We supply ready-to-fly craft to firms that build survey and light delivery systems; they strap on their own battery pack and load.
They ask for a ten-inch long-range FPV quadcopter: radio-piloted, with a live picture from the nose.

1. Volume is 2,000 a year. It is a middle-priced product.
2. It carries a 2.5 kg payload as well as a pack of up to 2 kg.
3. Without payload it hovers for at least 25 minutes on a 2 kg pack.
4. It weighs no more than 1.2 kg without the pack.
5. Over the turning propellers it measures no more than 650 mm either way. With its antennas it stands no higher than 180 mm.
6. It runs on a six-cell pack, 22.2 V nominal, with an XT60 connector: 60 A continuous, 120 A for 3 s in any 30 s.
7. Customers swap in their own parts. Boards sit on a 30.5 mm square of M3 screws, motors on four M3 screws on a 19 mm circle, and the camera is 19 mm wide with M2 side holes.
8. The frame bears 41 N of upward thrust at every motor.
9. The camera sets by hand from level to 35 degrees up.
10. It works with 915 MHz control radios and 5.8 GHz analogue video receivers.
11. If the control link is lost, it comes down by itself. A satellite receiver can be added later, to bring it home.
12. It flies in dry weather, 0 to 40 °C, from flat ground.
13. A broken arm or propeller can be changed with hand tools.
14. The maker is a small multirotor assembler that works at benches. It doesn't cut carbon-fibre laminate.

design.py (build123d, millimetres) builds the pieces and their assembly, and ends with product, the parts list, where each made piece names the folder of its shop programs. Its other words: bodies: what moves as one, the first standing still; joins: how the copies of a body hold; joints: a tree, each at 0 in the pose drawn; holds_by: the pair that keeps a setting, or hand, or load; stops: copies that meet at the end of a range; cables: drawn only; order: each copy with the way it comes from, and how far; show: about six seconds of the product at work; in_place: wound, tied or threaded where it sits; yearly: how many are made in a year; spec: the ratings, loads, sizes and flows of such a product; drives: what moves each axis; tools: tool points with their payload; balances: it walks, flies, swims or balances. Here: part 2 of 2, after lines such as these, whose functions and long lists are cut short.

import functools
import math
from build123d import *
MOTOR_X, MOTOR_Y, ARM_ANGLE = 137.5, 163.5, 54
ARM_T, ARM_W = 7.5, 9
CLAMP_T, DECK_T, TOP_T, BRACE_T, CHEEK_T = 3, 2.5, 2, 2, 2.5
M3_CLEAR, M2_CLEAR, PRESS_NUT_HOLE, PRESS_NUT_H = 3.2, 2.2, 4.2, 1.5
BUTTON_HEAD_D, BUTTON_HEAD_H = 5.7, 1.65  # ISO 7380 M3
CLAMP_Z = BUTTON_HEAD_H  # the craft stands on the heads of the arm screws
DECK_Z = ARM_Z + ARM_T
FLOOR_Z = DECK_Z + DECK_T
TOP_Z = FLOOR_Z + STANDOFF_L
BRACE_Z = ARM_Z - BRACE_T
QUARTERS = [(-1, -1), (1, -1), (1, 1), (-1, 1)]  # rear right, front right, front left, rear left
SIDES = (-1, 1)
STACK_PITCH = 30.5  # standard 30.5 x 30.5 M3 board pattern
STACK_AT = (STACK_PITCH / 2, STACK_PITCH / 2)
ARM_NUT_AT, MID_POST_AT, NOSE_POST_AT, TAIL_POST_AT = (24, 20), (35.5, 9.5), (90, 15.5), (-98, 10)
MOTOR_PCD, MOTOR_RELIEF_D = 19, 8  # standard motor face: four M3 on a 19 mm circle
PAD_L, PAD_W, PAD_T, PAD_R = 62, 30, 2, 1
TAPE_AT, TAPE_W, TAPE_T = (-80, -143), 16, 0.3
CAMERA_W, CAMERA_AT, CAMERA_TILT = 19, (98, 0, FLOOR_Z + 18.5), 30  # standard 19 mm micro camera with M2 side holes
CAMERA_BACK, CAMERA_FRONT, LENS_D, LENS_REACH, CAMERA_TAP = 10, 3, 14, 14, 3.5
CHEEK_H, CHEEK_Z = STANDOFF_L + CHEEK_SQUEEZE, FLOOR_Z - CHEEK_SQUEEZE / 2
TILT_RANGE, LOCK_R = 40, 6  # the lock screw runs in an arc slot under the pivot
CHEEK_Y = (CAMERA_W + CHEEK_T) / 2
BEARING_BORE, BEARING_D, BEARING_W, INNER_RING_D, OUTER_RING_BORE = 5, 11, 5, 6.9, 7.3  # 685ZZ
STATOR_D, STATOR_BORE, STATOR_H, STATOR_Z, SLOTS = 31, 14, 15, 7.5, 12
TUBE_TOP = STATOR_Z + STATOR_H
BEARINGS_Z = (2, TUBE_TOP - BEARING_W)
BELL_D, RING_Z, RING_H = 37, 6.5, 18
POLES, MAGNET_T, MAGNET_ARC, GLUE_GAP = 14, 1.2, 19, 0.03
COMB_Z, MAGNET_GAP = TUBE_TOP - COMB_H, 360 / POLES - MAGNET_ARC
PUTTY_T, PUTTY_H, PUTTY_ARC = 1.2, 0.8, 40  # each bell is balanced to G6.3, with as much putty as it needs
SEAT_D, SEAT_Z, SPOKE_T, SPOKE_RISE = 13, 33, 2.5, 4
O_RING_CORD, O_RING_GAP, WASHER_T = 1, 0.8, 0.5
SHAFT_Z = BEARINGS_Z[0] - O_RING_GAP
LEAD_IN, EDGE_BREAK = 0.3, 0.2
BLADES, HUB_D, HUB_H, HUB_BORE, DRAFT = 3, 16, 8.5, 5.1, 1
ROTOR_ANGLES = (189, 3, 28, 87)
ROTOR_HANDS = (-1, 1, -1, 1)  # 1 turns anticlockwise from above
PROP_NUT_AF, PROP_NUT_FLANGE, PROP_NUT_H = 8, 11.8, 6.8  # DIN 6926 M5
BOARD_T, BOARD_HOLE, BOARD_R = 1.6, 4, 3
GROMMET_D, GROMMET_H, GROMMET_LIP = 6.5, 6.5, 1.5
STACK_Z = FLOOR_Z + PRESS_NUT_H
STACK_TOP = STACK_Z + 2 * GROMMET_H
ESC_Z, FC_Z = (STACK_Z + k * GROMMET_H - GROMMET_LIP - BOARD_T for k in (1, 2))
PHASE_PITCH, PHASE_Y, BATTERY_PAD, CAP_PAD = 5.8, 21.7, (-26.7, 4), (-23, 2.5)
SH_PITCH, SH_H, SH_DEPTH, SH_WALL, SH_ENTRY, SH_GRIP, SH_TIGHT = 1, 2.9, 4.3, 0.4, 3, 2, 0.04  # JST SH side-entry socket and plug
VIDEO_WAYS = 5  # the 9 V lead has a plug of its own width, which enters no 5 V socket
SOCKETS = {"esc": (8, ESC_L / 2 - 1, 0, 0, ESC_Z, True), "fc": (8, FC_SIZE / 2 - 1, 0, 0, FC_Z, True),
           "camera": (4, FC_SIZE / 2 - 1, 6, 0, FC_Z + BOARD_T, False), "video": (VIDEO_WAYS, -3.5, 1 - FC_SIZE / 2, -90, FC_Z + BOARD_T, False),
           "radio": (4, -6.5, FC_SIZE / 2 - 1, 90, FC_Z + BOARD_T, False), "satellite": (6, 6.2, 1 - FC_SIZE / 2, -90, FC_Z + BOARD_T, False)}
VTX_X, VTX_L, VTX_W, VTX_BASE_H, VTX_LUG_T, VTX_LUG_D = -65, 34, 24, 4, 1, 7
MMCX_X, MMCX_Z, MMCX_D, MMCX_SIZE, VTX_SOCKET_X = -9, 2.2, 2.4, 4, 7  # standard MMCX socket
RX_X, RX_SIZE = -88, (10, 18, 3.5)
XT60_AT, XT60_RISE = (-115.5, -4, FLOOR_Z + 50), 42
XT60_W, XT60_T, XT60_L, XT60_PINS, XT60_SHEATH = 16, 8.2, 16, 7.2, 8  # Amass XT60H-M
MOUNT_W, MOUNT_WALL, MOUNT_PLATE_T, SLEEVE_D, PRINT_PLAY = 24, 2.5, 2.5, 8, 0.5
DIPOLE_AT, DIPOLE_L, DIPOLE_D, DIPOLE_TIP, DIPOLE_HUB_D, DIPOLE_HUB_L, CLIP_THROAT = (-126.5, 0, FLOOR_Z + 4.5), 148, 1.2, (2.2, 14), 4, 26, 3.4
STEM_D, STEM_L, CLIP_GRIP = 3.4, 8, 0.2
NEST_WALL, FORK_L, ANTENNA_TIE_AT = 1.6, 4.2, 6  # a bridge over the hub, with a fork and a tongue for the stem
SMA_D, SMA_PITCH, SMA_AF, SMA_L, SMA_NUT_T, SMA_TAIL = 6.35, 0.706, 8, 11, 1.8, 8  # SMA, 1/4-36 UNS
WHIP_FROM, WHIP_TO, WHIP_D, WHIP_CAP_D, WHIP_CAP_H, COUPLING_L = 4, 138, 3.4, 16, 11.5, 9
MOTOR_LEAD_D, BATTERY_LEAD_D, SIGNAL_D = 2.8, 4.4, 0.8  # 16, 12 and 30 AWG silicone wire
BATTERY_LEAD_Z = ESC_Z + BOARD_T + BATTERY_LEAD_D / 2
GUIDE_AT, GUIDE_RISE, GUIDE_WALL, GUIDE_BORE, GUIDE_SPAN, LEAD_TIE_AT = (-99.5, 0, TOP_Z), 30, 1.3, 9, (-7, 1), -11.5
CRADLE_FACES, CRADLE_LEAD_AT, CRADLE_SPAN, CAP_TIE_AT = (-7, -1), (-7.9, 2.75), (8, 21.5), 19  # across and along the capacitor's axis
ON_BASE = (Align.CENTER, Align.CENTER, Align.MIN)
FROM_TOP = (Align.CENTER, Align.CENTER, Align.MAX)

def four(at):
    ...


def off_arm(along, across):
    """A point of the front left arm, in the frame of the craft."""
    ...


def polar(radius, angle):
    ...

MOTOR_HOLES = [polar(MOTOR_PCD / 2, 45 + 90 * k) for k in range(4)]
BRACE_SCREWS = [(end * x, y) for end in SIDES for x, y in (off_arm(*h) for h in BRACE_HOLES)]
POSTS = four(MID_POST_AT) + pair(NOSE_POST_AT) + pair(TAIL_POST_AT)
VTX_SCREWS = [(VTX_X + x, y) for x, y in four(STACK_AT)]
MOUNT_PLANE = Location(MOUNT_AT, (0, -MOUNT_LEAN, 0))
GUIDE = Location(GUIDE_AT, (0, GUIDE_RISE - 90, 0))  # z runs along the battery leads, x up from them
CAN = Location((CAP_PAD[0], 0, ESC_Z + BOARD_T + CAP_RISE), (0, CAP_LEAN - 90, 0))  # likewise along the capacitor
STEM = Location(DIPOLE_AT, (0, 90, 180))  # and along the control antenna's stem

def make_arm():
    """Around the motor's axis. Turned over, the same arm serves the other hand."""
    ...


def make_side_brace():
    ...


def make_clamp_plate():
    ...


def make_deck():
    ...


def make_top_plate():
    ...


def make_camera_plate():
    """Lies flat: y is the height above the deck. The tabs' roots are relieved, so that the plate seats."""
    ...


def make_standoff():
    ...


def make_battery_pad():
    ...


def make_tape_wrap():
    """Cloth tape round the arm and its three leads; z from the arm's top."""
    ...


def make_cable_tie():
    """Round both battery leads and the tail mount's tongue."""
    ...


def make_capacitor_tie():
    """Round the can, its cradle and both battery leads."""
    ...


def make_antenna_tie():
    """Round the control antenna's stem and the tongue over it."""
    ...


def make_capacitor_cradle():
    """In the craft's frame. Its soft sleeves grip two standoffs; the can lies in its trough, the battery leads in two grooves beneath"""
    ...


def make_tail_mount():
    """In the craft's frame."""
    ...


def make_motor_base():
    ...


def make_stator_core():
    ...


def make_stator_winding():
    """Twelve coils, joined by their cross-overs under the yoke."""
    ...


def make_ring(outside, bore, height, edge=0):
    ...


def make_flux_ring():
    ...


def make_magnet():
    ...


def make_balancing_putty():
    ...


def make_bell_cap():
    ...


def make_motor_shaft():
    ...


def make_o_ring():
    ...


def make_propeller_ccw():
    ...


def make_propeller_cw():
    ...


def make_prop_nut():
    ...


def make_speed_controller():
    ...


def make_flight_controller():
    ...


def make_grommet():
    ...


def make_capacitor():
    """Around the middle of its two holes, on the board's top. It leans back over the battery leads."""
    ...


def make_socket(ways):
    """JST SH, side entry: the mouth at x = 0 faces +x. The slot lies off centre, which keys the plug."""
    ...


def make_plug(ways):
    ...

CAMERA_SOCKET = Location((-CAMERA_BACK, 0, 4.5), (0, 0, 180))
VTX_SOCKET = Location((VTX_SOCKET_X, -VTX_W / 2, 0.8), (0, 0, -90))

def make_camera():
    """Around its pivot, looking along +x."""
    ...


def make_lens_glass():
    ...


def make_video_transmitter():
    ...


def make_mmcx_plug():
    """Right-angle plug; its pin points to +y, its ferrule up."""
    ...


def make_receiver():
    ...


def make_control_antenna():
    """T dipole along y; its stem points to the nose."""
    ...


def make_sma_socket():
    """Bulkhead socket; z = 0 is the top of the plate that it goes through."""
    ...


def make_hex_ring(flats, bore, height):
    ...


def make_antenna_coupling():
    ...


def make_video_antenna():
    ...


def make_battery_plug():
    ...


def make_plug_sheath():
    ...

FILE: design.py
# ---------------------------------------------------------------- standard fasteners
def make_cap_screw(length):
    """ISO 4762, M2."""
    d, head, key = 2, 3.8, 1.5
    with BuildPart() as screw:
        Cylinder(head / 2, d, align=ON_BASE)
        chamfer(screw.edges().sort_by(Axis.Z)[-1], d / 12)
        Cylinder(d / 2, length, align=FROM_TOP)
        with BuildSketch(Plane.XY.offset(d)):
            RegularPolygon(key / 2, 6, major_radius=False)
        extrude(amount=-0.55 * d, mode=Mode.SUBTRACT)
    return screw.part


def make_button_screw(length):
    """ISO 7380, M3."""
    with BuildPart() as screw:
        with BuildSketch(Plane.XZ):
            with BuildLine():
                side = Polyline((1.3, BUTTON_HEAD_H), (0, BUTTON_HEAD_H), (0, -length), (1.5, -length), (1.5, 0), (BUTTON_HEAD_D / 2, 0), (BUTTON_HEAD_D / 2, 0.25))
                RadiusArc(side @ 1, side @ 0, -3)
            make_face()
        revolve(axis=Axis.Z)
        with BuildSketch(Plane.XY.offset(BUTTON_HEAD_H)):
            RegularPolygon(1, 6, major_radius=False)
        extrude(amount=-1, mode=Mode.SUBTRACT)
    return screw.part


def make_press_nut():
    with BuildPart() as nut:
        Cylinder(6.3 / 2, PRESS_NUT_H, align=ON_BASE)
        Cylinder(PRESS_NUT_HOLE / 2, 0.9, align=FROM_TOP)
        Hole(3 / 2)
    return nut.part


# ---------------------------------------------------------------- places
UP, DOWN = (0, 0, 1), (0, 0, -1)
OVER = Rotation(180, 0, 0)
HEADINGS = [math.degrees(math.atan2(sy * polar(1, ARM_ANGLE)[1], sx * polar(1, ARM_ANGLE)[0])) for sx, sy in QUARTERS]
MOTORS = [Location((x, y, DECK_Z), (0, 0, heading)) for (x, y), heading in zip(four((MOTOR_X, MOTOR_Y)), HEADINGS)]
ROTORS = [Location((x, y, DECK_Z), (0, 0, angle)) for (x, y), angle in zip(four((MOTOR_X, MOTOR_Y)), ROTOR_ANGLES)]
POLE_PLACES = [Location((0, 0, STATOR_Z), (0, 0, k * 360 / POLES + MAGNET_GAP / 2)) for k in range(POLES)]
ARMS = [motor * (Pos(Z=-ARM_T) if sx == sy else OVER) for motor, (sx, sy) in zip(MOTORS, QUARTERS)]
ALL_BRACE_SCREWS = [(side * x, side * y) for side in SIDES for x, y in BRACE_SCREWS]
CAMERA = Location(CAMERA_AT, (0, -CAMERA_TILT, 0))
VTX = Location((VTX_X, 0, FLOOR_Z))
MMCX = VTX * Pos(MMCX_X, -VTX_W / 2, MMCX_Z)
XT60 = Location(XT60_AT, (0, XT60_RISE - 90, 0))
PORTS = {name: Location((x, y, z), (0, 0, way)) * (OVER if under else Location()) for name, (_, x, y, way, z, under) in SOCKETS.items()}
WIDE_PORTS = [PORTS["esc"], PORTS["fc"]]
NARROW_PORTS = [PORTS["camera"], PORTS["radio"]]

if __name__ == "__main__":
    arm, brace, cheek, standoff, tape = make_arm(), make_side_brace(), make_camera_plate(), make_standoff(), make_tape_wrap()
    base, core, winding, flux_ring, magnet = make_motor_base(), make_stator_core(), make_stator_winding(), make_flux_ring(), make_magnet()
    cap, shaft, o_ring, washer = make_bell_cap(), make_motor_shaft(), make_o_ring(), make_ring(7, M3_CLEAR, WASHER_T)
    outer_ring, inner_ring = make_ring(BEARING_D, OUTER_RING_BORE, BEARING_W, LEAD_IN), make_ring(INNER_RING_D, BEARING_BORE, BEARING_W)
    cw, ccw, prop_nut, press_nut, m3_nut = make_propeller_cw(), make_propeller_ccw(), make_prop_nut(), make_press_nut(), make_hex_ring(5.5, 3, 2.4)
    m3x6, m3x8, m3x12, m3x16, m3x20, m3x30 = (make_button_screw(length) for length in (6, 8, 12, 16, 20, 30))
    m2x5, putty = make_cap_screw(5), make_balancing_putty()
    grommet, socket_8, socket_4, plug_8, plug_4 = make_grommet(), make_socket(8), make_socket(4), make_plug(8), make_plug(4)
    video_plug = make_plug(VIDEO_WAYS)
    assembly = Compound(children=[
        Location((0, 0, DECK_Z)) * make_deck(),  # Deck-1
        Location((0, 0, CLAMP_Z)) * make_clamp_plate(),  # Clamp plate-1
        *[place * arm for place in ARMS],  # Arm
        *[Location((0, 0, BRACE_Z), (0, 0, turn)) * brace for turn in (180, 0)],  # Side brace
        Location((0, 0, TOP_Z)) * make_top_plate(),  # Top plate-1
        Location((0, 0, TOP_Z + TOP_T)) * make_battery_pad(),  # Battery pad-1
        *[Location((0, side * CHEEK_Y + CHEEK_T / 2, CHEEK_Z), (90, 0, 0)) * cheek for side in SIDES],  # Camera plate
        *[Location((x, y, FLOOR_Z)) * standoff for x, y in POSTS],  # Standoff
        Location() * make_tail_mount(),  # Tail mount-1
        *[Location((x, y, FLOOR_Z)) * press_nut for x, y in four(STACK_AT) + four(ARM_NUT_AT)],  # Press nut
        *[Location((x, y, DECK_Z)) * OVER * press_nut for x, y in VTX_SCREWS],  # Press nut
        *[Location((x, y, BRACE_Z)) * OVER * m3_nut for x, y in ALL_BRACE_SCREWS],  # Brace nut
        *[Location((x, y, CLAMP_Z)) * OVER * m3x16 for x, y in four(ARM_NUT_AT)],  # Arm screw
        *[Location((x, y, CLAMP_Z)) * OVER * m3x20 for x, y in four(MID_POST_AT)],  # Root screw
        *[Location((x, y, CLAMP_Z)) * OVER * m3x30 for x, y in four(STACK_AT)],  # Stack screw
        *[Location((x, y, DECK_Z)) * OVER * m3x8 for x, y in POSTS[4:]],  # Deck screw
        *[Location((x, y, TOP_Z + TOP_T)) * m3x8 for x, y in POSTS],  # Top screw
        *[Location((x, y, DECK_Z)) * m3x12 for x, y in ALL_BRACE_SCREWS],  # Brace screw
        *[motor * Pos(x, y, -ARM_T) * OVER * m3x12 for motor in MOTORS for x, y in MOTOR_HOLES],  # Motor screw
        *[motor * Pos(X=along) * tape for motor in MOTORS for along in TAPE_AT],  # Tape wrap
        *[motor * base for motor in MOTORS],  # Motor base
        *[motor * Pos(Z=STATOR_Z) * core for motor in MOTORS],  # Stator core
        *[motor * Pos(Z=STATOR_Z) * winding for motor in MOTORS],  # Stator winding
        *[motor * Pos(Z=z) * outer_ring for motor in MOTORS for z in BEARINGS_Z],  # Bearing outer ring
        *[rotor * Pos(Z=z) * inner_ring for rotor in ROTORS for z in BEARINGS_Z],  # Bearing inner ring
        *[rotor * shaft for rotor in ROTORS],  # Motor shaft
        *[rotor * cap for rotor in ROTORS],  # Bell cap
        *[rotor * Pos(Z=RING_Z) * flux_ring for rotor in ROTORS],  # Flux ring
        *[rotor * pole * magnet for rotor in ROTORS for pole in POLE_PLACES[0::2]],  # Magnet
        *[rotor * pole * magnet for rotor in ROTORS for pole in POLE_PLACES[1::2]],  # Reverse magnet
        *[rotor * Pos(Z=STATOR_Z - PUTTY_H) * putty for rotor in ROTORS],  # Balancing putty
        *[rotor * Pos(Z=SHAFT_Z + O_RING_GAP / 2) * o_ring for rotor in ROTORS],  # Shaft O-ring
        *[rotor * Pos(Z=SHAFT_Z - WASHER_T) * washer for rotor in ROTORS],  # Shaft washer
        *[rotor * Pos(Z=SHAFT_Z - WASHER_T) * OVER * m3x6 for rotor in ROTORS],  # Shaft screw
        *[rotor * Pos(Z=SEAT_Z) * cw for rotor in ROTORS[0::2]],  # Propeller CW
        *[rotor * Pos(Z=SEAT_Z) * ccw for rotor in ROTORS[1::2]],  # Propeller CCW
        *[rotor * Pos(Z=SEAT_Z + HUB_H) * prop_nut for rotor in ROTORS],  # Propeller nut
        Location((0, 0, ESC_Z)) * make_speed_controller(),  # Speed controller-1
        Location((0, 0, FC_Z)) * make_flight_controller(),  # Flight controller-1
        *[Location((x, y, STACK_Z + k * GROMMET_H)) * grommet for k in range(2) for x, y in four(STACK_AT)],  # Grommet
        *[Location((x, y, STACK_TOP)) * m3_nut for x, y in four(STACK_AT)],  # Stack nut
        Location((CAP_PAD[0], 0, ESC_Z + BOARD_T)) * make_capacitor(),  # Capacitor-1
        *[port * socket_8 for port in WIDE_PORTS],  # Harness socket
        *[port * plug_8 for port in WIDE_PORTS],  # Harness plug
        *[port * socket_4 for port in NARROW_PORTS],  # Signal socket
        *[port * plug_4 for port in NARROW_PORTS + [CAMERA * CAMERA_SOCKET]],  # Signal plug
        PORTS["video"] * make_socket(VIDEO_WAYS),  # Video socket-1
        *[port * video_plug for port in (PORTS["video"], VTX * VTX_SOCKET)],  # Video plug
        PORTS["satellite"] * make_socket(6),  # Satellite socket-1
        Location() * make_capacitor_cradle(),  # Capacitor cradle-1
        CAN * Pos(Z=CAP_TIE_AT) * make_capacitor_tie(),  # Capacitor tie-1
        GUIDE * Pos(Z=LEAD_TIE_AT) * make_cable_tie(),  # Cable tie-1
        STEM * Pos(Z=ANTENNA_TIE_AT) * make_antenna_tie(),  # Antenna tie-1
        XT60 * make_battery_plug(),  # Battery plug-1
        XT60 * make_plug_sheath(),  # Plug sheath-1
        CAMERA * make_camera(),  # Camera-1
        CAMERA * make_lens_glass(),  # Lens glass-1
        *[CAMERA * Location((0, side * (CAMERA_W / 2 + CHEEK_T), z), (-side * 90, 0, 0)) * m2x5 for side in SIDES for z in (0, -LOCK_R)],  # Camera screw
        VTX * make_video_transmitter(),  # Video transmitter-1
        *[Location((x, y, FLOOR_Z + VTX_LUG_T)) * m3x6 for x, y in VTX_SCREWS],  # Transmitter screw
        MMCX * make_mmcx_plug(),  # Pigtail plug-1
        MOUNT_PLANE * make_sma_socket(),  # Antenna socket-1
        MOUNT_PLANE * make_hex_ring(SMA_AF, SMA_D, SMA_NUT_T),  # Antenna nut-1
        MOUNT_PLANE * make_antenna_coupling(),  # Antenna coupling-1
        MOUNT_PLANE * make_video_antenna(),  # Video antenna-1
        Location((RX_X, 0, FLOOR_Z)) * make_receiver(),  # Receiver-1
        Location(DIPOLE_AT) * make_control_antenna(),  # Control antenna-1
    ])


# ---------------------------------------------------------------- product
def copies(name, first, last=None):
    """Names of the copies first to last; 1 to first, if only one number is given."""
    return [f"{name}-{k}" for k in (range(first, last + 1) if last else range(1, first + 1))]


def spot(place, *point):
    return tuple((place * Pos(*point)).position)


def cable(d, finish, points, last_on="frame"):
    """A lead through points; it leaves and arrives along its first and last stretch."""
    points = [Vector(*p) for p in points]
    legs = [(b - a).normalized() for a, b in zip(points, points[1:])]
    ways = [legs[0], *[(a + b).normalized() for a, b in zip(legs, legs[1:])], legs[-1]]
    bodies = ["frame"] * (len(points) - 1) + [last_on]
    return {"d": d, "finish": finish, "through": [[b, [round(v, 2) for v in p], [round(v, 3) for v in w]] for b, p, w in zip(bodies, points, ways)]}


def motor_lead(quarter, phase):
    """From the winding along the top of the arm to its pad at the side of the speed controller; phase 0 is the outermost pad."""
    across, low, pad_z = (phase - 1) * (MOTOR_LEAD_D + 0.05), DECK_Z + MOTOR_LEAD_D / 2 + 0.05, ESC_Z + BOARD_T + MOTOR_LEAD_D / 2
    pad_x, sweep = (2.5 - phase) * PHASE_PITCH, phase * (MOTOR_LEAD_D + 0.2)
    taped = [(*off_arm(along, across), low) for along in (-30, -34, TAPE_AT[1] - TAPE_W / 2, TAPE_AT[1] - TAPE_W / 2 - 3)]
    path = [(*off_arm(-13, across), low + 2.8), (*off_arm(-18, across), low + 1.3), *taped,
            (30 - phase, 29 + sweep, low + 3.5), (21 - phase * 4, 28.5 + sweep, pad_z - 0.5), (pad_x, PHASE_Y, pad_z)]
    return cable(MOTOR_LEAD_D, "black rubber", [(quarter[0] * x, quarter[1] * y, z) for x, y, z in path])


def battery_lead(side, finish):
    """From its plated hole under the cradle, and up through the tail mount's eye, where it is tied."""
    cradle = [spot(CAN, CRADLE_LEAD_AT[0], side * CRADLE_LEAD_AT[1], along) for along in (CRADLE_SPAN[0], CRADLE_SPAN[0] + 3, CRADLE_SPAN[1])]
    eye = [spot(GUIDE, 0, side * BATTERY_LEAD_D / 2, along) for along in (LEAD_TIE_AT - 4, LEAD_TIE_AT, GUIDE_SPAN[1], GUIDE_SPAN[1] + 5)]
    return cable(BATTERY_LEAD_D, finish, [(BATTERY_PAD[0], side * BATTERY_PAD[1], BATTERY_LEAD_Z), *cradle, (-66, side * 2.4, FLOOR_Z + 20), *eye,
                                          spot(XT60, 0, side * XT60_PINS / 2, -3), spot(XT60, 0, side * XT60_PINS / 2, 0)])


def pin(port, ways, k, out=0):
    """Where wire k leaves the plug in that port, or a point further out."""
    return spot(port, SH_GRIP + out, (k - (ways - 1) / 2) * SH_PITCH, SH_H / 2)


def harness_wire(k, colour):
    low, high = pin(PORTS["esc"], 8, k), pin(PORTS["fc"], 8, k)
    bow = (low[0] + (high[2] - low[2]) / 2 + 1, low[1], (low[2] + high[2]) / 2)
    return {"d": SIGNAL_D, "finish": f"{colour} rubber", "through": [["frame", list(low), [1, 0, 0]], ["frame", list(bow), [0, 0, 1]], ["frame", list(high), [-1, 0, 0]]]}


def camera_wire(k, colour):
    """One of three wires that are twisted together."""
    port = CAMERA * CAMERA_SOCKET
    line = [(33 + 5 * n, 4.5 - n / 2, FC_Z + 3 + n * 0.55) for n in range(9)]
    twist = [polar(0.7 * SIGNAL_D, 120 * k + 90 * n + 150) for n in range(9)]
    middle = [(x, y + dy, z + dz) for (x, y, z), (dy, dz) in zip(line, twist)]
    return cable(SIGNAL_D, f"{colour} rubber", [pin(PORTS["camera"], 4, k), pin(PORTS["camera"], 4, k, 3), *middle, pin(port, 4, 3 - k, 4), pin(port, 4, 3 - k)], "camera")


def video_wire(k, colour):
    near, far, wide = (PORTS["video"], VIDEO_WAYS, k), (VTX * VTX_SOCKET, VIDEO_WAYS, VIDEO_WAYS - 1 - k), k * SH_PITCH
    return cable(SIGNAL_D, f"{colour} rubber", [pin(*near), pin(*near, 1.5), (-11, -25.5 - wide, FC_Z + 1.5), (-24, -23 - wide, FC_Z - 1),
                                                (-42, -22 - wide, FLOOR_Z + 6), (-53.5, -22 - wide, FLOOR_Z + 4), pin(*far, 3), pin(*far)])


def radio_wire(k, colour):
    wide = (3 - k) * SH_PITCH
    x, y, z = RX_X + 1.5 - wide, RX_SIZE[1] / 2, FLOOR_Z + RX_SIZE[2] / 2
    return cable(SIGNAL_D, f"{colour} rubber", [pin(PORTS["radio"], 4, k), pin(PORTS["radio"], 4, k, 1.5), (-10, 25.5 + wide, FC_Z + 1.5), (-24, 21 + wide, FC_Z - 1),
                                                (-45, 14 + wide, FLOOR_Z + 6.5), (-78, 14 + wide, FLOOR_Z + 5.5), (x, y + 2, z + 0.5), (x, y, z)])


ROTOR_NAMES = ["rear right rotor", "front right rotor", "front left rotor", "rear left rotor"]
PROPELLERS = ["Propeller CW-1", "Propeller CCW-1", "Propeller CW-2", "Propeller CCW-2"]


def magnets(n, kinds=("Magnet", "Reverse magnet")):
    return [name for kind in kinds for name in copies(kind, (n - 1) * POLES // 2 + 1, n * POLES // 2)]


def rings(which, n):
    return copies(f"Bearing {which} ring", 2 * n - 1, 2 * n)


def rotor_body(n):
    names = ("Bell cap", "Motor shaft", "Flux ring", "Balancing putty", "Shaft O-ring", "Shaft washer", "Shaft screw", "Propeller nut")
    return [f"{name}-{n}" for name in names] + [PROPELLERS[n - 1]] + magnets(n) + rings("inner", n)


def motor_joins(n):
    return [[f"Stator core-{n}", f"Motor base-{n}", "glue"], [f"Motor shaft-{n}", f"Bell cap-{n}", "press"], [f"Flux ring-{n}", f"Bell cap-{n}", "glue"],
            *[[name, f"Flux ring-{n}", "glue"] for name in magnets(n)], *[[name, f"Motor base-{n}", "press"] for name in rings("outer", n)],
            [f"Balancing putty-{n}", f"Flux ring-{n}", "glue"], *thread_locked([f"Shaft screw-{n}"], [f"Motor shaft-{n}"]),
            *thread_locked(copies("Motor screw", 4 * n - 3, 4 * n), [f"Motor base-{n}"] * 4)]


def thread_locked(screws, threads):
    return [[screw, other, "glue"] for screw, other in zip(screws, threads)]


def put(names, way=None, travel=15):
    names = [names] if isinstance(names, str) else names
    return {"put": names, "from": list(way), "travel": travel} if way else {"put": names}


def motor_steps(n):
    lower, upper = zip(rings("outer", n), rings("inner", n))
    bell = [put(f"Bell cap-{n}"), put(f"Motor shaft-{n}", DOWN, 30), put(f"Flux ring-{n}", DOWN, 10),
            put(magnets(n, ["Magnet"]), DOWN, 25), put(magnets(n, ["Reverse magnet"]), DOWN, 25),
            {"put": [f"Balancing putty-{n}"], "in_place": "poured"}]  # on the balancing machine, once the glue has cured
    motor = [put(f"Motor base-{n}"), put(list(lower), DOWN, 10), put(list(upper), UP, 10), put([f"Stator core-{n}", f"Stator winding-{n}"], UP, 25),
             {"group": f"bell {n}", "steps": bell}, put(f"@bell {n}", UP, 30),
             put(f"Shaft O-ring-{n}", DOWN, 8), put(f"Shaft washer-{n}", DOWN, 8), put(f"Shaft screw-{n}", DOWN, 12)]
    return [{"group": f"motor {n}", "steps": motor}, put(f"@motor {n}", UP, 20), put(copies("Motor screw", 4 * n - 3, 4 * n), DOWN)]


def made(folder, material, finish):
    return {"folder": folder, "material": material, "finish": finish}


def bought(name, material, finish, grams, *threads):
    return {"bought": name, "material": material, "finish": finish, "grams": grams, **({"threads": list(threads)} if threads else {})}


def thread(male, d, pitch, start, end):
    return {"male": male, "d": d, "pitch": pitch, "from": list(start), "to": list(end)}


FRAME_BLACK, ANODISED = "#303134 anodised aluminium", "#26272b anodised aluminium"
STATOR = "wound stator 3115, 12 slots, 900 rpm/V, 25.2 V 60 A, with three 16 AWG leads"
CAMERA_UNIT = "FPV micro camera 19 mm, 1200 TVL, 5 V 0.6 W, M2 brass inserts"
WHIP = "5.8 GHz RHCP antenna, 135 mm, SMA plug"
PLUG_AMPS, BURST_AMPS = 60, 120
XT60_UNIT = f"XT60H-M battery connector, {PLUG_AMPS} A continuous, {BURST_AMPS} A in short bursts, with sheath"
ANTENNA_WAY = tuple(Plane(MOUNT_PLANE).z_dir)
CAMERA_REAR = tuple(Plane(CAMERA * CAMERA_SOCKET).x_dir)
MOTOR_NUMBERS = range(1, 5)
TORQUE_PER_AMP, RATED_AMPS, PEAK_AMPS, TOP_RPM, THRUST = 0.0106, 40, 60, 20000, 41

product = {
    "name": "10 inch long-range FPV quadcopter",
    "yearly": 2000,
    "pieces": {
        "Deck": made("deck", "aluminium 6061-T6", FRAME_BLACK),
        "Clamp plate": made("clamp_plate", "aluminium 6061-T6", FRAME_BLACK),
        "Arm": made("arm", "aluminium 7075-T6", FRAME_BLACK),
        "Side brace": made("side_brace", "aluminium 7075-T6", FRAME_BLACK),
        "Top plate": made("top_plate", "aluminium 6061-T6", FRAME_BLACK),
        "Camera plate": made("camera_plate", "phenolic laminate", "#303134 plastic"),
        "Battery pad": made("battery_pad", "rubber EPDM", "#3c3d40 rubber"),
        "Standoff": made("standoff", "aluminium 6061-T6", ANODISED),
        "Tail mount": made("tail_mount", "PA12", "#28292c plastic"),
        "Capacitor cradle": made("capacitor_cradle", "TPE", "#28292c rubber"),
        "Motor base": made("motor_base", "aluminium 6061-T6", ANODISED),
        "Bell cap": made("bell_cap", "aluminium 6061-T6", "#2a9fbd anodised aluminium"),
        "Flux ring": made("flux_ring", "mild steel S235", "#2b2c30 paint"),
        "Motor shaft": made("motor_shaft", "stainless steel 420", "stainless steel"),
        "Propeller CW": made("propeller_cw", "PA6-GF30", "#38393d plastic"),
        "Propeller CCW": made("propeller_ccw", "PA6-GF30", "#38393d plastic"),
        "Speed controller": made("speed_controller", "FR4", "black plastic"),
        "Flight controller": made("flight_controller", "FR4", "black plastic"),
        "Stator core": bought(STATOR, "electrical steel M270-35A", "#3a4a40 paint", 36),
        "Stator winding": bought(STATOR, "copper", "#7a3f1e paint", 22),
        "Magnet": bought("N52H arc magnet 15 x 5.4 x 1.2, north pole inside", "neodymium", "nickel", 0.73),
        "Reverse magnet": bought("N52H arc magnet 15 x 5.4 x 1.2, south pole inside", "neodymium", "nickel", 0.73),
        "Balancing putty": bought("two-part epoxy balancing putty", "resin", "#3b6fb5 plastic", 0.02),
        "Bearing outer ring": {"bought": "BEARING 685"},  # balls, cage and shields aren't drawn
        "Bearing inner ring": {"bought": "BEARING 685"},
        "Shaft O-ring": {"bought": "ORING 5x1"},
        "Shaft washer": {"bought": "ISO7089 M3"},
        "Shaft screw": {"bought": "ISO7380 M3x6"},
        "Propeller nut": bought("DIN 6926 M5 flanged nyloc lock nut", "steel", "blackened steel", 1.8, thread(False, 5, 0.8, (0, 0, 0), (0, 0, PROP_NUT_H))),
        "Press nut": {"bought": "CLINCH M3"},
        "Arm screw": {"bought": "ISO7380 M3x16"},
        "Root screw": {"bought": "ISO7380 M3x20"},
        "Stack screw": {"bought": "ISO7380 M3x30"},
        "Deck screw": {"bought": "ISO7380 M3x8"},
        "Top screw": {"bought": "ISO7380 M3x8", "finish": "zinc steel"},
        "Brace screw": {"bought": "ISO7380 M3x12", "finish": "zinc steel"},
        "Motor screw": {"bought": "ISO7380 M3x12"},
        "Transmitter screw": {"bought": "ISO7380 M3x6", "finish": "zinc steel"},
        "Camera screw": {"bought": "ISO4762 M2x5", "finish": "blackened steel"},
        "Stack nut": {"bought": "ISO4032 M3"},
        "Brace nut": {"bought": "ISO4032 M3"},
        **{name: bought("cable tie 2.5 x 100, cut short", "PA6", "black plastic", 0.15) for name in ("Cable tie", "Capacitor tie", "Antenna tie")},
        "Tape wrap": bought("cloth harness tape 16 mm", "fabric", "#252629 fabric", 0.2),
        "Grommet": bought("M3 silicone damping grommet for 4 mm holes", "silicone", "#d8262c rubber", 0.2),  # drawn as squeezed by the nut
        "Capacitor": bought("electrolytic capacitor 1000 uF 35 V low ESR, 10 x 20, legs sleeved", "aluminium", "#39434f plastic", 2.8),
        "Harness socket": bought("JST SH socket SM08B-SRSS-TB", "PA6", "#e6dfcc plastic", 0.2),
        "Harness plug": bought("JST SH plug SHR-08V-S", "PA6", "white plastic", 0.1),
        "Signal socket": bought("JST SH socket SM04B-SRSS-TB", "PA6", "#e6dfcc plastic", 0.1),
        "Satellite socket": bought("JST SH socket SM06B-SRSS-TB", "PA6", "#e6dfcc plastic", 0.15),
        "Signal plug": bought("JST SH plug SHR-04V-S", "PA6", "white plastic", 0.05),
        "Video socket": bought("JST SH socket SM05B-SRSS-TB", "PA6", "#e6dfcc plastic", 0.12),
        "Video plug": bought("JST SH plug SHR-05V-S", "PA6", "white plastic", 0.06),
        "Battery plug": bought(XT60_UNIT, "PA6", "#f5bd2e plastic", 3.5),
        "Plug sheath": bought(XT60_UNIT, "PA6", "#55585e plastic", 0.8),
        "Camera": bought(CAMERA_UNIT, "ABS", "black plastic", 8.5,
                         *[thread(False, 2, 0.4, (0, side * CAMERA_W / 2, z), (0, side * (CAMERA_W / 2 - CAMERA_TAP), z)) for side in SIDES for z in (0, -LOCK_R)]),
        "Lens glass": bought(CAMERA_UNIT, "glass", "#1c2433 plastic", 0.3),
        "Video transmitter": bought("5.8 GHz video transmitter module with heat sink, 9 V 7 W, MMCX", "aluminium", ANODISED, 13),
        "Pigtail plug": bought("MMCX right-angle plug for RG178", "brass", "gold", 0.7),
        "Antenna socket": bought("SMA bulkhead socket for RG178", "brass", "gold", 2.5, thread(True, SMA_D, SMA_PITCH, (0, 0, SMA_L - MOUNT_PLATE_T), (0, 0, -1))),
        "Antenna nut": bought("SMA bulkhead nut 1/4-36", "brass", "gold", 0.4, thread(False, SMA_D, SMA_PITCH, (0, 0, 0), (0, 0, SMA_NUT_T))),
        "Antenna coupling": bought(WHIP, "brass", "gold", 2.5, thread(False, SMA_D, SMA_PITCH, (0, 0, WHIP_FROM), (0, 0, SMA_L - MOUNT_PLATE_T))),
        "Video antenna": bought(WHIP, "PC", "#222326 plastic", 8),
        "Receiver": bought("ExpressLRS 915 MHz nano receiver in shrink sleeve, 5 V 0.5 W", "FR4", "black plastic", 1.2),
        "Control antenna": bought("915 MHz T dipole antenna with U.FL lead", "TPE", "#222326 plastic", 3.4),
    },
    "bodies": {"frame": ["Deck-1"], **{name: rotor_body(n) for n, name in enumerate(ROTOR_NAMES, 1)},
               "camera": ["Camera-1", "Lens glass-1", "Signal plug-3", *copies("Camera screw", 4)]},
    "joins": [
        *[[nut, "Deck-1", "press"] for nut in copies("Press nut", 12)],  # self-clinching: the sheet flows into the shank's groove
        *thread_locked(copies("Stack screw", 4) + copies("Arm screw", 4) + copies("Transmitter screw", 4), copies("Press nut", 12)),
        *thread_locked(copies("Root screw", 4) + copies("Deck screw", 4) + copies("Top screw", 8), copies("Standoff", 8) * 2),
        *thread_locked(copies("Brace screw", 8) + copies("Stack screw", 4), copies("Brace nut", 8) + copies("Stack nut", 4)),
        *thread_locked(copies("Camera screw", 4), ["Camera-1"] * 4),  # a nylon patch on the thread, which locks again after each setting
        *[join for n in MOTOR_NUMBERS for join in motor_joins(n)],
        *[[wrap, f"Arm-{1 + k // 2}", "glue"] for k, wrap in enumerate(copies("Tape wrap", 8))],
        *[["Tail mount-1", post, "press"] for post in copies("Standoff", 7, 8)], *[["Capacitor cradle-1", f"Standoff-{k}", "press"] for k in (1, 4)],
        ["Cable tie-1", "Tail mount-1", "tie"], ["Antenna tie-1", "Tail mount-1", "tie"], ["Antenna tie-1", "Control antenna-1", "tie"],
        ["Capacitor tie-1", "Capacitor cradle-1", "tie"], ["Capacitor tie-1", "Capacitor-1", "tie"],
        ["Battery pad-1", "Top plate-1", "glue"], ["Receiver-1", "Deck-1", "glue"],  # self-adhesive backing and double-sided tape
        ["Control antenna-1", "Tail mount-1", "snap"], ["Capacitor-1", "Speed controller-1", "solder"], ["Harness socket-1", "Speed controller-1", "solder"],
        *[[socket, "Flight controller-1", "solder"] for socket in ["Harness socket-2", "Video socket-1", "Satellite socket-1", *copies("Signal socket", 2)]],
        *[[f"Harness plug-{k}", f"Harness socket-{k}", "press"] for k in (1, 2)],
        *[[f"Signal plug-{k}", socket, "press"] for k, socket in enumerate([*copies("Signal socket", 2), "Camera-1"], 1)],
        ["Video plug-1", "Video socket-1", "press"], ["Video plug-2", "Video transmitter-1", "press"], ["Pigtail plug-1", "Video transmitter-1", "press"],
    ],
    "joints": [
        *[{"name": name, "type": "hinge", "on": "frame", "moves": name, "at": list(spot(motor, 0, 0, TUBE_TOP)), "axis": list(UP)}
          for name, motor in zip(ROTOR_NAMES, MOTORS)],
        {"name": "camera tilt", "type": "hinge", "on": "frame", "moves": "camera", "at": list(CAMERA_AT), "axis": [0, -1, 0],
         "range": [-CAMERA_TILT, TILT_RANGE - CAMERA_TILT], "holds_by": ["Camera screw-2", "Camera plate-1"]},  # all four screws clamp
    ],
    "stops": [{"joint": "camera tilt", "at": at - CAMERA_TILT, "between": ["Camera screw-2", "Camera plate-1"]} for at in (0, TILT_RANGE)],
    # The speed is that without load. With its propeller a motor reaches about 15,500 rpm and 38 N at 60 A; the camera is set by hand
    "drives": [{"joint": name, "by": [f"Stator core-{n}", f"Flux ring-{n}"], "rated": round(TORQUE_PER_AMP * RATED_AMPS, 2),
                "peak": round(TORQUE_PER_AMP * PEAK_AMPS, 2), "speed": TOP_RPM * 6, "brake": False} for n, name in enumerate(ROTOR_NAMES, 1)],
    # The pack and its straps, which go round the top plate, are sold apart. Without it the XT60 plug hangs on its leads
    "tools": [{"on": "Battery pad-1", "at": [0, 0, TOP_Z + TOP_T + PAD_T], "payload_kg": 2.5}],
    "balances": True,

    # Rails
    #   VBAT 22.2 V (25.2 V full): six-cell pack, XT60, 12 AWG leads, shunt, speed controller; 19 A hovering with a 2 kg pack,
    #     45 A with the payload as well. It has no fuse: the flight controller reads the shunt and holds the pack's current to the plug's 60 A,
    #     with bursts to 120 A for 3 s in any 30 s, which warm the leads by 20 K. A 33 V clamp guards the 40 V bridges
    #   10 V 0.6 A and 3.3 V 0.5 A: step-down converters on the speed controller, for its gate drivers and controllers
    #   9 V 2.5 A and 5 V 2.5 A: converters on the flight controller, fed through a 2 A fuse and the harness; 3.3 V 0.5 A from 5 V or USB
    # Loads and signals
    #   motors 1 to 4: one MOSFET bridge each, 40 A rated and 60 A peak in the winding, three 16 AWG leads; position from back EMF, no encoder, no brake.
    #     The pack gives a winding's current times the duty: one or two motors take their peak at a time, all four together 30 A each at full speed
    #   camera: 5 V, ground, video; receiver: 5 V, ground, serial both ways; both on four-way plugs, with the supply on the same pins
    #   transmitter: 9 V, ground, video with overlay, control line, on five-way plugs
    #   optional satellite receiver and compass: 5 V, ground, serial both ways and I2C on the six-way socket; optional buzzer: two pads
    #   gyro, barometer and battery divider are on the flight controller; the shunt's amplifier reaches it through the harness
    # Stop: the radio's arming switch stops all four bridges, and pulling the XT60 cuts every rail. On a lost link the craft flies home
    #   if it has a satellite receiver; else it levels, sinks and disarms on the ground
    "cables": [
        # Motor and battery leads are soldered into plated holes; each is drawn up to its pad
        *[motor_lead(quarter, phase) for quarter in QUARTERS for phase in range(3)],
        battery_lead(1, "#e0382c rubber"), battery_lead(-1, "black rubber"),
        *[harness_wire(k, colour) for k, colour in enumerate(("black", "red", "white", "white", "blue", "blue", "blue", "black"))],
        *[camera_wire(k, colour) for k, colour in enumerate(("red", "black", "yellow"))],
        *[video_wire(k, colour) for k, colour in enumerate(("red", "black", "yellow", "green"))],
        *[radio_wire(k, colour) for k, colour in enumerate(("red", "black", "white", "yellow"))],
        cable(1.8, "black rubber", [spot(MMCX, 0, -MMCX_SIZE / 2, MMCX_SIZE), spot(MMCX, 0, -MMCX_SIZE / 2, MMCX_SIZE + 2), (-80, -10, FLOOR_Z + 14),
                                    (-89, -3, FLOOR_Z + 12), (-98, 0, FLOOR_Z + 9.5), spot(MOUNT_PLANE, 0, 0, -MOUNT_PLATE_T - SMA_TAIL - 3), spot(MOUNT_PLANE, 0, 0, -MOUNT_PLATE_T - SMA_TAIL)]),
        cable(1.1, "black rubber", [(DIPOLE_AT[0] + STEM_L, 0, DIPOLE_AT[2]), (-112, 0, DIPOLE_AT[2]), (-100, 0, FLOOR_Z + 2), (RX_X - RX_SIZE[0] / 2, 0, FLOOR_Z + 2)]),
    ],
    "order": [
        put("Deck-1"), put(copies("Press nut", 8), UP, 5), put(copies("Press nut", 9, 12), DOWN, 5),
        *[put(name, DOWN) for name in copies("Arm", 4)], put("Clamp plate-1", DOWN),
        put(copies("Arm screw", 4), DOWN, 20), put(copies("Stack screw", 4), DOWN, 35),
        put(copies("Standoff", 8), UP), put(copies("Root screw", 4), DOWN, 25), put(copies("Deck screw", 4), DOWN),
        put(copies("Brace screw", 8), UP), put(copies("Side brace", 2), DOWN), put(copies("Brace nut", 8), DOWN, 5),
        *[step for n in MOTOR_NUMBERS for step in motor_steps(n)],
        {"group": "speed controller", "steps": [put("Speed controller-1"), put("Harness socket-1", DOWN), put("Capacitor-1", UP), put(copies("Grommet", 4), DOWN, 10)]},
        put("Capacitor cradle-1", UP, 40), put("@speed controller", UP, 40),
        {"put": copies("Tape wrap", 8), "in_place": "wound"}, {"put": ["Capacitor tie-1"], "in_place": "tied"},
        put("Harness plug-1", (1, 0, 0), 6),
        {"group": "flight controller", "steps": [put("Flight controller-1"), put("Harness socket-2", DOWN), put(["Video socket-1", "Satellite socket-1", *copies("Signal socket", 2)], UP),
                                                 put(copies("Grommet", 5, 8), DOWN, 10)]},
        put("@flight controller", UP, 30), put(copies("Stack nut", 4), UP), put("Harness plug-2", (1, 0, 0), 6),
        put("Signal plug-1", (1, 0, 0), 6), put("Video plug-1", (0, -1, 0), 6), put("Signal plug-2", (0, 1, 0), 6),
        put("Video transmitter-1", UP), put(copies("Transmitter screw", 4), UP), put(["Video plug-2", "Pigtail plug-1"], (0, -1, 0), 6), put("Receiver-1", UP),
        {"group": "camera cage", "steps": [put(["Camera-1", "Lens glass-1"]), put("Signal plug-3", CAMERA_REAR, 6),
                                           *[put(names, (0, side, 0), 10) for k, side in enumerate(SIDES, 1)
                                             for names in (f"Camera plate-{k}", copies("Camera screw", 2 * k - 1, 2 * k))]]},
        put("@camera cage", UP, 45),
        {"group": "tail", "steps": [put("Tail mount-1"), put("Antenna socket-1", [-v for v in ANTENNA_WAY], 12), put("Antenna nut-1", ANTENNA_WAY),
                                    put("Control antenna-1", DOWN, 10), {"put": ["Antenna tie-1"], "in_place": "tied"}]},
        # The battery leads are threaded through the eye and tied before their plug is soldered on
        put("@tail", UP, 40), {"put": ["Cable tie-1"], "in_place": "tied"}, put(["Battery plug-1", "Plug sheath-1"], UP, 30),
        put("Top plate-1", UP, 5), put(copies("Top screw", 8), UP), put("Battery pad-1", UP),
        put(["Antenna coupling-1", "Video antenna-1"], ANTENNA_WAY, 10), put(PROPELLERS, UP, 20), put(copies("Propeller nut", 4), UP),
    ],
    "show": [
        {"move": {"camera tilt": -CAMERA_TILT}, "seconds": 0.8},
        {"move": {"camera tilt": 0}, "seconds": 0.8},
        {"move": {name: hand * 360 for name, hand in zip(ROTOR_NAMES, ROTOR_HANDS)}, "seconds": 1.4, "steady": True},
        {"move": {name: hand * 2880 for name, hand in zip(ROTOR_NAMES, ROTOR_HANDS)}, "seconds": 3, "steady": True},
    ],
    "spec": {
        "grams": 1000,
        "volts": 22.2,
        "mates": [["Deck-1", f"holes {STACK_PITCH}"], ["Arm-1", f"PCD {MOTOR_PCD}"]],
        "loads": [{"on": f"Motor base-{n}", "newtons": THRUST, "way": list(UP)} for n in MOTOR_NUMBERS],
    },
}
